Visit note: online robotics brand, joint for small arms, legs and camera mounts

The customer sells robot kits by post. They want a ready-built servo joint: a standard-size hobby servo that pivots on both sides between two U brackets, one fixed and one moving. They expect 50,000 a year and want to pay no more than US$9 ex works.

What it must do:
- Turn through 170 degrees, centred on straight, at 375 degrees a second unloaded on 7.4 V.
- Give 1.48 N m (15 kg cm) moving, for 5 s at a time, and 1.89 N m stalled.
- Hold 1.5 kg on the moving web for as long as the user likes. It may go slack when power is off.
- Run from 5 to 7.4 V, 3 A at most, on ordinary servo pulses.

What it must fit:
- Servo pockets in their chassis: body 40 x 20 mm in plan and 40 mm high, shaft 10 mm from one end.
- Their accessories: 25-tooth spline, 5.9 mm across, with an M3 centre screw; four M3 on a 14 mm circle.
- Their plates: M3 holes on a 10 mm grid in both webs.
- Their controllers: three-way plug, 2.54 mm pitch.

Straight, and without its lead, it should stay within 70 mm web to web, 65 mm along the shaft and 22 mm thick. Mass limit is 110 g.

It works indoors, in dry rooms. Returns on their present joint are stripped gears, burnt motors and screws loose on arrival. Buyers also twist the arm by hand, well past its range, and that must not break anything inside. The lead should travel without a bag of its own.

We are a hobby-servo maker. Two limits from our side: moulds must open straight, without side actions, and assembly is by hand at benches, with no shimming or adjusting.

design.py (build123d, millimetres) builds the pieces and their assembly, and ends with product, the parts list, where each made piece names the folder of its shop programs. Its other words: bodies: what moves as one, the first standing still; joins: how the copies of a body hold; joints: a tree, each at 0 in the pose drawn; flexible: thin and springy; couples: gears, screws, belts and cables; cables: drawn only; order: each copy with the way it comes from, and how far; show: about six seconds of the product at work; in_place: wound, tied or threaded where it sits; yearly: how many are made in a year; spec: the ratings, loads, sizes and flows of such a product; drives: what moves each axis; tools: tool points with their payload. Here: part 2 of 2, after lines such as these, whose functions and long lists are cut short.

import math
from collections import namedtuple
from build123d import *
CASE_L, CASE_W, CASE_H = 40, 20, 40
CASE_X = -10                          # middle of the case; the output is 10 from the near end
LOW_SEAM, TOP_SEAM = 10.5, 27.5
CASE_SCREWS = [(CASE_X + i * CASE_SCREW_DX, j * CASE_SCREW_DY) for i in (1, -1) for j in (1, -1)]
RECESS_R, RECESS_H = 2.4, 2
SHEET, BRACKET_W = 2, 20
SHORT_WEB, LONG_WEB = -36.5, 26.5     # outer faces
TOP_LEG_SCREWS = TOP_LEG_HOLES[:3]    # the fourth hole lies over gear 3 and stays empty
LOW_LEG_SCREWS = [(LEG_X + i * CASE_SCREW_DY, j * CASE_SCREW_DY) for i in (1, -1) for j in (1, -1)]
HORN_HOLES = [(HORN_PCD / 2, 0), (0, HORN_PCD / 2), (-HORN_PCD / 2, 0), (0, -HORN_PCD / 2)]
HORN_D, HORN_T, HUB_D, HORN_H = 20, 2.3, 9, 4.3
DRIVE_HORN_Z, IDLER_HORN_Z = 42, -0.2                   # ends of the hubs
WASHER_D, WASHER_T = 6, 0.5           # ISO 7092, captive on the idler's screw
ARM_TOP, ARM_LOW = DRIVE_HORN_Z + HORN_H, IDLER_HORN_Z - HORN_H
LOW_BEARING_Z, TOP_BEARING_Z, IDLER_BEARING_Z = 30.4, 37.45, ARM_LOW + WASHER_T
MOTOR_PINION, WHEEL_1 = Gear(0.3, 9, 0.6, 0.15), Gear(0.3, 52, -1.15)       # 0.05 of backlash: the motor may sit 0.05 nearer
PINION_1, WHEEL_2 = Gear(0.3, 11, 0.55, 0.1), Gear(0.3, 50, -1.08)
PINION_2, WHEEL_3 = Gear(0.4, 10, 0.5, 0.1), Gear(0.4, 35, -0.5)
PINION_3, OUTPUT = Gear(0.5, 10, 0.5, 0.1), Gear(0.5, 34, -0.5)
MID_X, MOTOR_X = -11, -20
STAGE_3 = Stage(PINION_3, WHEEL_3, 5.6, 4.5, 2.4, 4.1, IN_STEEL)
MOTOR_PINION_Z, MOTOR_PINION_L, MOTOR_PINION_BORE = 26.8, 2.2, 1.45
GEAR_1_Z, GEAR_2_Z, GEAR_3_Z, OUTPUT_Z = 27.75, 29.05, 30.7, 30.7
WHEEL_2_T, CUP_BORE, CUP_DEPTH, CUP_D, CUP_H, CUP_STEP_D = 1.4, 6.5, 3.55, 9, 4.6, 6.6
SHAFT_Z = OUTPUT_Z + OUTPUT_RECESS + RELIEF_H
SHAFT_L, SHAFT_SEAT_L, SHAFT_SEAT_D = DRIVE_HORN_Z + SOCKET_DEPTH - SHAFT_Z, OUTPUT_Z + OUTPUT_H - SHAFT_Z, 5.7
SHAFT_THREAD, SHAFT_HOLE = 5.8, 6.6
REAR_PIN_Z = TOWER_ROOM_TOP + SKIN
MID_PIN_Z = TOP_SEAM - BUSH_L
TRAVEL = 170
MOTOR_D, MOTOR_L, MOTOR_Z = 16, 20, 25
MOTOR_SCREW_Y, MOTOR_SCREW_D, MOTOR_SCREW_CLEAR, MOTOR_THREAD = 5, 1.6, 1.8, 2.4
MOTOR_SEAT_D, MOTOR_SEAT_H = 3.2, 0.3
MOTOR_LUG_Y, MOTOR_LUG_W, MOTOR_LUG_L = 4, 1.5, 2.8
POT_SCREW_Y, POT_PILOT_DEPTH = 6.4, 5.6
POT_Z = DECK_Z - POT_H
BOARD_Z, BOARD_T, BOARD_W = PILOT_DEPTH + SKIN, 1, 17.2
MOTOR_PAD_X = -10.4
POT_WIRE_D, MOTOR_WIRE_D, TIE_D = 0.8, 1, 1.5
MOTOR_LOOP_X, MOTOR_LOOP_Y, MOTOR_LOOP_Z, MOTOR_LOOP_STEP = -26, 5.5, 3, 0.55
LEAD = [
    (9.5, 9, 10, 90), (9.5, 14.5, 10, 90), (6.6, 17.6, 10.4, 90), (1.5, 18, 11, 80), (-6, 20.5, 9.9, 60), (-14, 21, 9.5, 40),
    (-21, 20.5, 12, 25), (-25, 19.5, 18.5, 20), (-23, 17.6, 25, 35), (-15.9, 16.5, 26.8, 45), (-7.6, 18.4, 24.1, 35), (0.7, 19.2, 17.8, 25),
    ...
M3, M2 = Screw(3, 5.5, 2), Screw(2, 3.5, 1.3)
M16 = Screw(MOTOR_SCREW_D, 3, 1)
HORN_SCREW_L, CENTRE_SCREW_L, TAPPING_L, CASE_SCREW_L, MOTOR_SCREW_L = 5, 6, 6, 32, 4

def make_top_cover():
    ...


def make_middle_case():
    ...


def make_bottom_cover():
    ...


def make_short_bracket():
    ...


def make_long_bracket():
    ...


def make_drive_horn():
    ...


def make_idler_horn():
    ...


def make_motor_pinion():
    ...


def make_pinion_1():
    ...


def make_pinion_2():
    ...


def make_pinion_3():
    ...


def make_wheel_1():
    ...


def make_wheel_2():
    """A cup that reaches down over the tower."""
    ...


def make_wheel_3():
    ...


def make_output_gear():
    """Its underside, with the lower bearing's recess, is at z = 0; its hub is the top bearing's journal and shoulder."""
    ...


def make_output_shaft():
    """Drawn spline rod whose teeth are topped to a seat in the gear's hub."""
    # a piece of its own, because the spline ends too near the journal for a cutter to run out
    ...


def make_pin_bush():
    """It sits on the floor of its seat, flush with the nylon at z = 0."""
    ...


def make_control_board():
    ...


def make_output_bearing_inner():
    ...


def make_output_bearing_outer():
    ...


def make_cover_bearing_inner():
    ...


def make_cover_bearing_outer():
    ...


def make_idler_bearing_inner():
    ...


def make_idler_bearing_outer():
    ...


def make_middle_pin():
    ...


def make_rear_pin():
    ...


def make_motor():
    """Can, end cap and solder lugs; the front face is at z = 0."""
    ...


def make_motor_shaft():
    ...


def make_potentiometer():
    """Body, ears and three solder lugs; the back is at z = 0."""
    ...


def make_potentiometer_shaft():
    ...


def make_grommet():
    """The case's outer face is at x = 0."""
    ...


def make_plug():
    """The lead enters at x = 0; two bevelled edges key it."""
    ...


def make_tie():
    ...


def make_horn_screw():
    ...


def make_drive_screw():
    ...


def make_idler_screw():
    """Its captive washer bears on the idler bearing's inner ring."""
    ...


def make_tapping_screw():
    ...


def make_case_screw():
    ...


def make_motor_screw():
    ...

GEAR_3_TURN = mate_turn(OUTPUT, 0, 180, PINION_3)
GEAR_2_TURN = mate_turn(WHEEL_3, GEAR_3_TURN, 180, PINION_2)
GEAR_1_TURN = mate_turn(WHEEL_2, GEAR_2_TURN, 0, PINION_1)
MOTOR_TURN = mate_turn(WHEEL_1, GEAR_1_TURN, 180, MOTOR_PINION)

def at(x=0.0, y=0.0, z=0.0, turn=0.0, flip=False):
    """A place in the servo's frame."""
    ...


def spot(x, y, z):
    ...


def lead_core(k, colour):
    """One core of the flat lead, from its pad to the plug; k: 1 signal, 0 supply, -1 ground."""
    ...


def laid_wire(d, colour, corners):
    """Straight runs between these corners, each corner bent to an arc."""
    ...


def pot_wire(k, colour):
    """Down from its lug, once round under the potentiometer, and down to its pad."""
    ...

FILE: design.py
def motor_wire(j, colour):
    """From its lug round under the motor, and up to the pad on the other side."""
    y, z = j * MOTOR_LUG_Y, MOTOR_LOOP_Z + j * MOTOR_LOOP_STEP
    loop = [(MOTOR_X - MOTOR_LUG_W / 2, y), (MOTOR_LOOP_X, y), (MOTOR_LOOP_X, -j * MOTOR_LOOP_Y), (MOTOR_PAD_X - MOTOR_WIRE_D, -y)]
    return laid_wire(MOTOR_WIRE_D, colour, [*((*p, z) for p in loop), (MOTOR_PAD_X, -y, BOARD_Z)])


if __name__ == "__main__":
    bush, horn_screw, tapping_screw = make_pin_bush(), make_horn_screw(), make_tapping_screw()
    case_screw, motor_screw = make_case_screw(), make_motor_screw()
    assembly = Compound(children=[
        at() * make_middle_case(),  # Middle case-1
        at() * make_top_cover(),  # Top cover-1
        at() * make_bottom_cover(),  # Bottom cover-1
        at() * make_short_bracket(),  # Short bracket-1
        at() * make_long_bracket(),  # Long bracket-1
        at(z=DRIVE_HORN_Z) * make_drive_horn(),  # Drive horn-1
        at(z=IDLER_HORN_Z, flip=True) * make_idler_horn(),  # Idler horn-1
        at(MOTOR_X, 0, MOTOR_Z) * make_motor(),  # Motor-1
        at(MOTOR_X, 0, MOTOR_Z) * make_motor_shaft(),  # Motor shaft-1
        at(MOTOR_X, 0, MOTOR_PINION_Z, MOTOR_TURN) * make_motor_pinion(),  # Motor pinion-1
        at(MID_X, 0, GEAR_1_Z, GEAR_1_TURN) * make_wheel_1(),  # Gear wheel 1-1
        at(MID_X, 0, GEAR_1_Z, GEAR_1_TURN) * make_pinion_1(),  # Pinion 1-1
        at(MOTOR_X, 0, GEAR_2_Z, GEAR_2_TURN) * make_wheel_2(),  # Gear wheel 2-1
        at(MOTOR_X, 0, GEAR_2_Z + CUP_DEPTH, GEAR_2_TURN) * make_pinion_2(),  # Pinion 2-1
        at(MID_X, 0, GEAR_3_Z + STAGE_3.pinion_l + STAGE_3.seat_l, -GEAR_3_TURN, flip=True) * make_wheel_3(),  # Gear wheel 3-1
        at(MID_X, 0, GEAR_3_Z + STAGE_3.pinion_l + STAGE_3.seat_l, -GEAR_3_TURN, flip=True) * make_pinion_3(),  # Pinion 3-1
        at(z=OUTPUT_Z) * make_output_gear(),  # Output gear-1
        at(z=SHAFT_Z) * make_output_shaft(),  # Output shaft-1
        at(MID_X, 0, MID_PIN_Z) * make_middle_pin(),  # Middle pin-1
        at(MOTOR_X, 0, REAR_PIN_Z) * make_rear_pin(),  # Rear pin-1
        at(MID_X, 0, TOP_SEAM) * bush,  # Pin bush-1
        at(MID_X, 0, TOP_BEARING_Z, flip=True) * bush,  # Pin bush-2
        at(z=LOW_BEARING_Z) * make_output_bearing_inner(),  # Output bearing inner-1
        at(z=LOW_BEARING_Z) * make_output_bearing_outer(),  # Output bearing outer-1
        at(z=TOP_BEARING_Z) * make_cover_bearing_inner(),  # Cover bearing inner-1
        at(z=TOP_BEARING_Z) * make_cover_bearing_outer(),  # Cover bearing outer-1
        at(z=IDLER_BEARING_Z) * make_idler_bearing_inner(),  # Idler bearing inner-1
        at(z=IDLER_BEARING_Z) * make_idler_bearing_outer(),  # Idler bearing outer-1
        at(z=POT_Z) * make_potentiometer(),  # Potentiometer-1
        at(z=POT_Z) * make_potentiometer_shaft(),  # Potentiometer shaft-1
        at(z=BOARD_Z) * make_control_board(),  # Control board-1
        at(CASE_X + CASE_L / 2, 0, LOW_SEAM) * make_grommet(),  # Grommet-1
        Location((*LEAD[-1][:2], 0), (0, 0, 180)) * make_plug(),  # Plug-1
        make_tie(),  # Tie-1
        *[at(x, y, CASE_H - RECESS_H) * case_screw for x, y in CASE_SCREWS],  # Case screw
        *[at(MOTOR_X, y, TOP_SEAM - MOTOR_SEAT_H) * motor_screw for y in (MOTOR_SCREW_Y, -MOTOR_SCREW_Y)],  # Motor screw
        *[at(x, y, CASE_H + SHEET) * tapping_screw for x, y in TOP_LEG_SCREWS],  # Tapping screw
        *[at(x, y, -SHEET, flip=True) * tapping_screw for x, y in LOW_LEG_SCREWS],  # Tapping screw
        *[at(0, y, POT_Z, flip=True) * tapping_screw for y in (POT_SCREW_Y, -POT_SCREW_Y)],  # Tapping screw
        *[at(x, y, ARM_TOP + SHEET) * horn_screw for x, y in HORN_HOLES],  # Horn screw
        *[at(x, y, ARM_LOW - SHEET, flip=True) * horn_screw for x, y in HORN_HOLES],  # Horn screw
        at(z=ARM_TOP) * make_drive_screw(),  # Drive screw-1
        at(z=ARM_LOW, flip=True) * make_idler_screw(),  # Idler screw-1
    ])


def copies(name, first, last):
    return [f"{name}-{k}" for k in range(first, last + 1)]


def bought_screw(name, size, length, pitch, finish, thread=None):
    """A negative pitch forms its own thread in the plastic."""
    return {"bought": name, "material": "steel", "finish": finish,
            "threads": [{"male": True, "d": size.d, "pitch": pitch, "from": [0, 0, (thread or length) - length], "to": [0, 0, -length]}]}


def tapped(d, pitch, x, y, z0, z1):
    return {"male": False, "d": d, "pitch": pitch, "from": [x, y, z0], "to": [x, y, z1]}


def hinge(name, body, x):
    return {"name": name, "type": "hinge", "on": "case", "moves": body, "at": spot(x, 0, GEAR_3_Z), "axis": [1, 0, 0]}


def mesh(follows, drive, pinion_gear, wheel_gear, between):
    return {"follows": follows, "drive": drive, "ratio": -wheel_gear.teeth / pinion_gear.teeth, "between": between}


def put(names, side, travel=20):
    return {"put": names, "from": side, "travel": travel}


OUTPUT_SIDE, IDLER_SIDE = [-1, 0, 0], [1, 0, 0]
NYLON = {"material": "PA6-GF30", "finish": "#1c1d1f plastic"}
BRASS = {"material": "brass C360", "finish": "brass"}
STEEL = {"material": "case-hardening steel 16MnCr5", "finish": "steel"}
HORN_THREADS = [tapped(M3.d, 0.5, x, y, HORN_H, HORN_H - HORN_T) for x, y in HORN_HOLES]
MOTOR_NAME = "brushed DC motor 16 x 20, 7.4 V, 21000 rpm, stall 9 mNm at 2.7 A, knurled 1.5 shaft"
POT_NAME = "servo potentiometer 5k, 320 degree track without end stops, flatted 3 mm acetal shaft"
OUTPUT_BEARING = {"bought": "ball bearing MR106ZZ 6x10x3", "material": "bearing steel 100Cr6", "finish": "steel"}
COVER_BEARING = {"bought": "ball bearing MR117ZZ 7x11x3", "material": "bearing steel 100Cr6", "finish": "steel"}
IDLER_BEARING = {"bought": "ball bearing MR85ZZ 5x8x2.5", "material": "bearing steel 100Cr6", "finish": "steel"}

product = {
    "name": "Dual-shaft 15 kg servo joint with two U brackets",
    "yearly": 50000,
    "pieces": {
        "Middle case": {"folder": "middle_case", **NYLON},
        "Top cover": {"folder": "top_cover", **NYLON},
        "Bottom cover": {"folder": "bottom_cover", **NYLON},
        "Short bracket": {"folder": "short_bracket", "material": "aluminium 5052-H32", "finish": "anodised aluminium"},
        "Long bracket": {"folder": "long_bracket", "material": "aluminium 5052-H32", "finish": "anodised aluminium"},
        "Drive horn": {"folder": "drive_horn", "material": "aluminium 6061-T6", "finish": "aluminium", "threads": HORN_THREADS},
        "Idler horn": {"folder": "idler_horn", "material": "aluminium 6061-T6", "finish": "aluminium", "threads": HORN_THREADS},
        "Motor pinion": {"folder": "motor_pinion", **BRASS},
        "Gear wheel 1": {"folder": "wheel_1", **BRASS},
        "Pinion 1": {"folder": "pinion_1", **STEEL},
        "Gear wheel 2": {"folder": "wheel_2", **STEEL},
        "Pinion 2": {"folder": "pinion_2", **STEEL},
        "Gear wheel 3": {"folder": "wheel_3", **STEEL},
        "Pinion 3": {"folder": "pinion_3", **STEEL},
        "Output gear": {"folder": "output_gear", **STEEL},
        "Output shaft": {"folder": "output_shaft", **BRASS, "threads": [tapped(M3.d, 0.5, 0, 0, SHAFT_L, SHAFT_L - SHAFT_THREAD)]},
        "Pin bush": {"folder": "pin_bush", **BRASS},
        "Control board": {"folder": "control_board", "material": "FR4", "finish": "green plastic"},
        "Motor": {"bought": MOTOR_NAME, "material": "steel", "finish": "zinc steel", "grams": 18,
                  "threads": [tapped(MOTOR_SCREW_D, 0.35, 0, y, 0, -MOTOR_THREAD) for y in (MOTOR_SCREW_Y, -MOTOR_SCREW_Y)]},
        "Motor shaft": {"bought": MOTOR_NAME, "material": "steel", "finish": "steel", "grams": 0.3},
        "Potentiometer": {"bought": POT_NAME, "material": "PBT-GF30", "finish": "#2d5fa8 plastic", "grams": 1.3},
        "Potentiometer shaft": {"bought": POT_NAME, "material": "acetal (POM)", "finish": "black plastic"},
        "Output bearing inner": OUTPUT_BEARING,
        "Output bearing outer": OUTPUT_BEARING,
        "Cover bearing inner": COVER_BEARING,
        "Cover bearing outer": COVER_BEARING,
        "Idler bearing inner": IDLER_BEARING,
        "Idler bearing outer": IDLER_BEARING,
        "Middle pin": {"bought": "hardened ground pin 2 h6 x 13.2, 60 HRC", "material": "bearing steel 100Cr6", "finish": "steel"},
        "Rear pin": {"bought": "hardened ground pin 2 h6 x 9, 60 HRC", "material": "bearing steel 100Cr6", "finish": "steel"},
        "Grommet": {"bought": "servo lead grommet for flat three-core lead", "material": "rubber", "finish": "black rubber"},
        "Plug": {"bought": "JR servo plug, 3 crimped sockets at 2.54, 7.4 V 3 A", "material": "PBT-GF30", "finish": "black plastic", "grams": 0.6},
        "Tie": {"bought": "plastic-coated twist tie 1.5", "material": "PVC", "finish": "white plastic", "flexible": True},
        "Case screw": bought_screw("pan head cross-recess thread-forming screw M2x32", M2, CASE_SCREW_L, -0.6, "blackened steel", 8),
        "Motor screw": bought_screw("pan head cross-recess screw M1.6x4 with locking patch", M16, MOTOR_SCREW_L, 0.35, "zinc steel"),
        "Tapping screw": bought_screw("pan head cross-recess self-tapping screw M2x6", M2, TAPPING_L, -0.6, "nickel"),
        "Horn screw": bought_screw("pan head cross-recess screw M3x5, JIS B 1111, with locking patch", M3, HORN_SCREW_L, 0.5, "nickel"),
        "Drive screw": bought_screw("pan head cross-recess screw M3x6, JIS B 1111, black, with locking patch", M3, CENTRE_SCREW_L, 0.5, "blackened steel"),
        "Idler screw": bought_screw("pan head cross-recess thread-forming screw M3x6 with captive 6 mm washer", M3, CENTRE_SCREW_L, -0.5, "nickel",
                                    CENTRE_SCREW_L - WASHER_T),
    },
    "bodies": {
        "case": ["Middle case-1", "Short bracket-1"],
        "arm": ["Long bracket-1", "Drive horn-1", "Idler horn-1", "Output gear-1", "Output shaft-1", "Potentiometer shaft-1", "Drive screw-1",
                "Output bearing outer-1", "Cover bearing inner-1", "Idler bearing outer-1", *copies("Horn screw", 1, 8)],
        "gear 3": ["Gear wheel 3-1", "Pinion 3-1"],
        "gear 2": ["Gear wheel 2-1", "Pinion 2-1"],
        "gear 1": ["Gear wheel 1-1", "Pinion 1-1"],
        "rotor": ["Motor shaft-1", "Motor pinion-1"],
    },
    "joins": [
        ["Motor pinion-1", "Motor shaft-1", "press"],
        *[[f"Pinion {k}-1", f"Gear wheel {k}-1", "press"] for k in (1, 2, 3)],
        ["Pin bush-1", "Middle case-1", "press"],
        ["Pin bush-2", "Top cover-1", "press"],
        ["Output bearing outer-1", "Output gear-1", "press"],
        ["Output shaft-1", "Output gear-1", "press"],
        ["Cover bearing outer-1", "Top cover-1", "press"],
        ["Potentiometer shaft-1", "Output shaft-1", "press"],
        ["Idler bearing outer-1", "Idler horn-1", "press"],
    ],
    "joints": [
        {**hinge("J1", "arm", 0), "range": [-TRAVEL / 2, TRAVEL / 2]},
        hinge("gear 3", "gear 3", MID_X),
        hinge("gear 2", "gear 2", MOTOR_X),
        hinge("gear 1", "gear 1", MID_X),
        hinge("rotor", "rotor", MOTOR_X),
    ],
    "couples": [
        mesh("gear 3", "J1", PINION_3, OUTPUT, ["Pinion 3-1", "Output gear-1"]),
        mesh("gear 2", "gear 3", PINION_2, WHEEL_3, ["Pinion 2-1", "Gear wheel 3-1"]),
        mesh("gear 1", "gear 2", PINION_1, WHEEL_2, ["Pinion 1-1", "Gear wheel 2-1"]),
        mesh("rotor", "gear 1", MOTOR_PINION, WHEEL_1, ["Motor pinion-1", "Gear wheel 1-1"]),
    ],
    # 9 mNm x 312 x 0.675 = 1.89 Nm stalled; 21000 rpm / 312 = 403 degrees a second before the gears' drag
    "drives": [{"joint": "J1", "by": ["Motor-1", "Motor shaft-1"], "rated": 1.48, "peak": 1.89, "speed": 375, "brake": False}],
    "tools": [{"on": "Long bracket-1", "at": spot(LONG_WEB, 0, (ARM_LOW + ARM_TOP) / 2), "payload_kg": 1.5}],
    # Supply: 5 to 7.4 V, 3 A at most, from the host through the plug: red core to J1.2, brown core to J1.1.
    # Logic: 3.3 V, 10 mA, from the regulator U2 on the board.
    # Command: 400 to 2550 us pulses, orange core to J1.3 and on to the controller U1.
    # Motor: 2.7 A stalled, from the H bridge Q1 to Q4 at M1, by a red and a black wire; U1 sets each switch by itself,
    # shorts the windings before it reverses, and keeps the current within 2.7 A.
    # Guard: the shunt R6 and the thermistor R8 beside the motor go to U1's converter; 0.9 A after 5 s, windings shorted at 70 C.
    # Potentiometer: 3.3 V, wiper and ground at RV1, by three wires; the wiper goes to U1's converter.
    # U1 stores the reading at straight as its centre, with the arm held in a jig.
    # There is no brake and no stop button: the host cuts the supply.
    "cables": [
        lead_core(1, "#f07c1c plastic"), lead_core(0, "#d0121c plastic"), lead_core(-1, "#4a2626 plastic"),
        pot_wire(1, "red plastic"), pot_wire(0, "white plastic"), pot_wire(-1, "black plastic"),
        motor_wire(1, "red plastic"), motor_wire(-1, "black plastic"),
    ],
    # Gears and pins are greased as they go in. Motor and potentiometer go in with their wires on; these are soldered to
    # the board while it stands beside the case, and are folded in with it
    "order": [
        put(["Middle case-1"], OUTPUT_SIDE),
        put(["Pin bush-1", "Rear pin-1"], OUTPUT_SIDE),
        {"group": "gear 1", "steps": [put(["Pinion 1-1"], OUTPUT_SIDE), put(["Gear wheel 1-1"], IDLER_SIDE, 6)]},
        {"put": ["@gear 1"], "path": [[0, 0, 20]]},      # sideways between the lips, into the tower's window
        put(["Middle pin-1"], OUTPUT_SIDE),
        {"group": "motor", "steps": [put(["Motor-1", "Motor shaft-1"], IDLER_SIDE), put(["Motor pinion-1"], OUTPUT_SIDE, 8)]},
        put(["@motor"], IDLER_SIDE, 30),
        put(copies("Motor screw", 1, 2), OUTPUT_SIDE),
        put(["Potentiometer-1", "Potentiometer shaft-1"], IDLER_SIDE, 35),
        put(copies("Tapping screw", 8, 9), IDLER_SIDE, 25),
        {"group": "gear 2", "steps": [put(["Gear wheel 2-1"], OUTPUT_SIDE), put(["Pinion 2-1"], OUTPUT_SIDE, 6)]},
        put(["@gear 2"], OUTPUT_SIDE),
        {"group": "output", "steps": [put(["Output gear-1"], OUTPUT_SIDE), put(["Output shaft-1"], OUTPUT_SIDE, 8),
                                      put(["Output bearing inner-1", "Output bearing outer-1"], IDLER_SIDE, 8)]},
        put(["@output"], OUTPUT_SIDE),
        {"group": "gear 3", "steps": [put(["Pinion 3-1"], OUTPUT_SIDE), put(["Gear wheel 3-1"], OUTPUT_SIDE, 6)]},
        put(["@gear 3"], OUTPUT_SIDE),
        # the top bearing is pressed into the cover by its outer ring, and slides onto the journal
        {"group": "top cover", "steps": [put(["Top cover-1"], OUTPUT_SIDE), put(["Pin bush-2"], IDLER_SIDE),
                                         put(["Cover bearing inner-1", "Cover bearing outer-1"], IDLER_SIDE)]},
        put(["@top cover"], OUTPUT_SIDE, 25),
        put(["Control board-1", "Grommet-1"], IDLER_SIDE),
        put(["Bottom cover-1"], IDLER_SIDE),
        put(copies("Case screw", 1, 4), OUTPUT_SIDE, 40),
        put(["Short bracket-1"], [0, -1, 0], 30),
        put(copies("Tapping screw", 1, 3), OUTPUT_SIDE),
        put(copies("Tapping screw", 4, 7), IDLER_SIDE),
        put(["Drive horn-1"], OUTPUT_SIDE),
        {"group": "idler", "steps": [put(["Idler horn-1"], IDLER_SIDE), put(["Idler bearing inner-1", "Idler bearing outer-1"], IDLER_SIDE, 6)]},
        put(["@idler"], IDLER_SIDE),
        put(["Long bracket-1"], [0, 1, 0], 40),
        put(copies("Horn screw", 1, 4), OUTPUT_SIDE),
        put(copies("Horn screw", 5, 8), IDLER_SIDE),
        put(["Drive screw-1"], OUTPUT_SIDE),
        put(["Idler screw-1"], IDLER_SIDE),
        put(["Plug-1"], [0, 0, 1], 25),
        {"put": ["Tie-1"], "in_place": "tied"},
    ],
    "show": [{"move": {"J1": 85}, "seconds": 1.4}, {"move": {"J1": 30}, "seconds": 1}, {"move": {"J1": 78}, "seconds": 1}, {"move": {"J1": 0}, "seconds": 1.6}],
    "spec": {"grams": 96, "volts": 7.4, "size": [59, 63, None], "loads": [{"joint": "J1", "newton_metres": 1.89}],
             "mates": [["Drive horn-1", "PCD 14"], ["Idler horn-1", "PCD 14"], ["Short bracket-1", "holes 10"], ["Long bracket-1", "holes 10"]]},
}
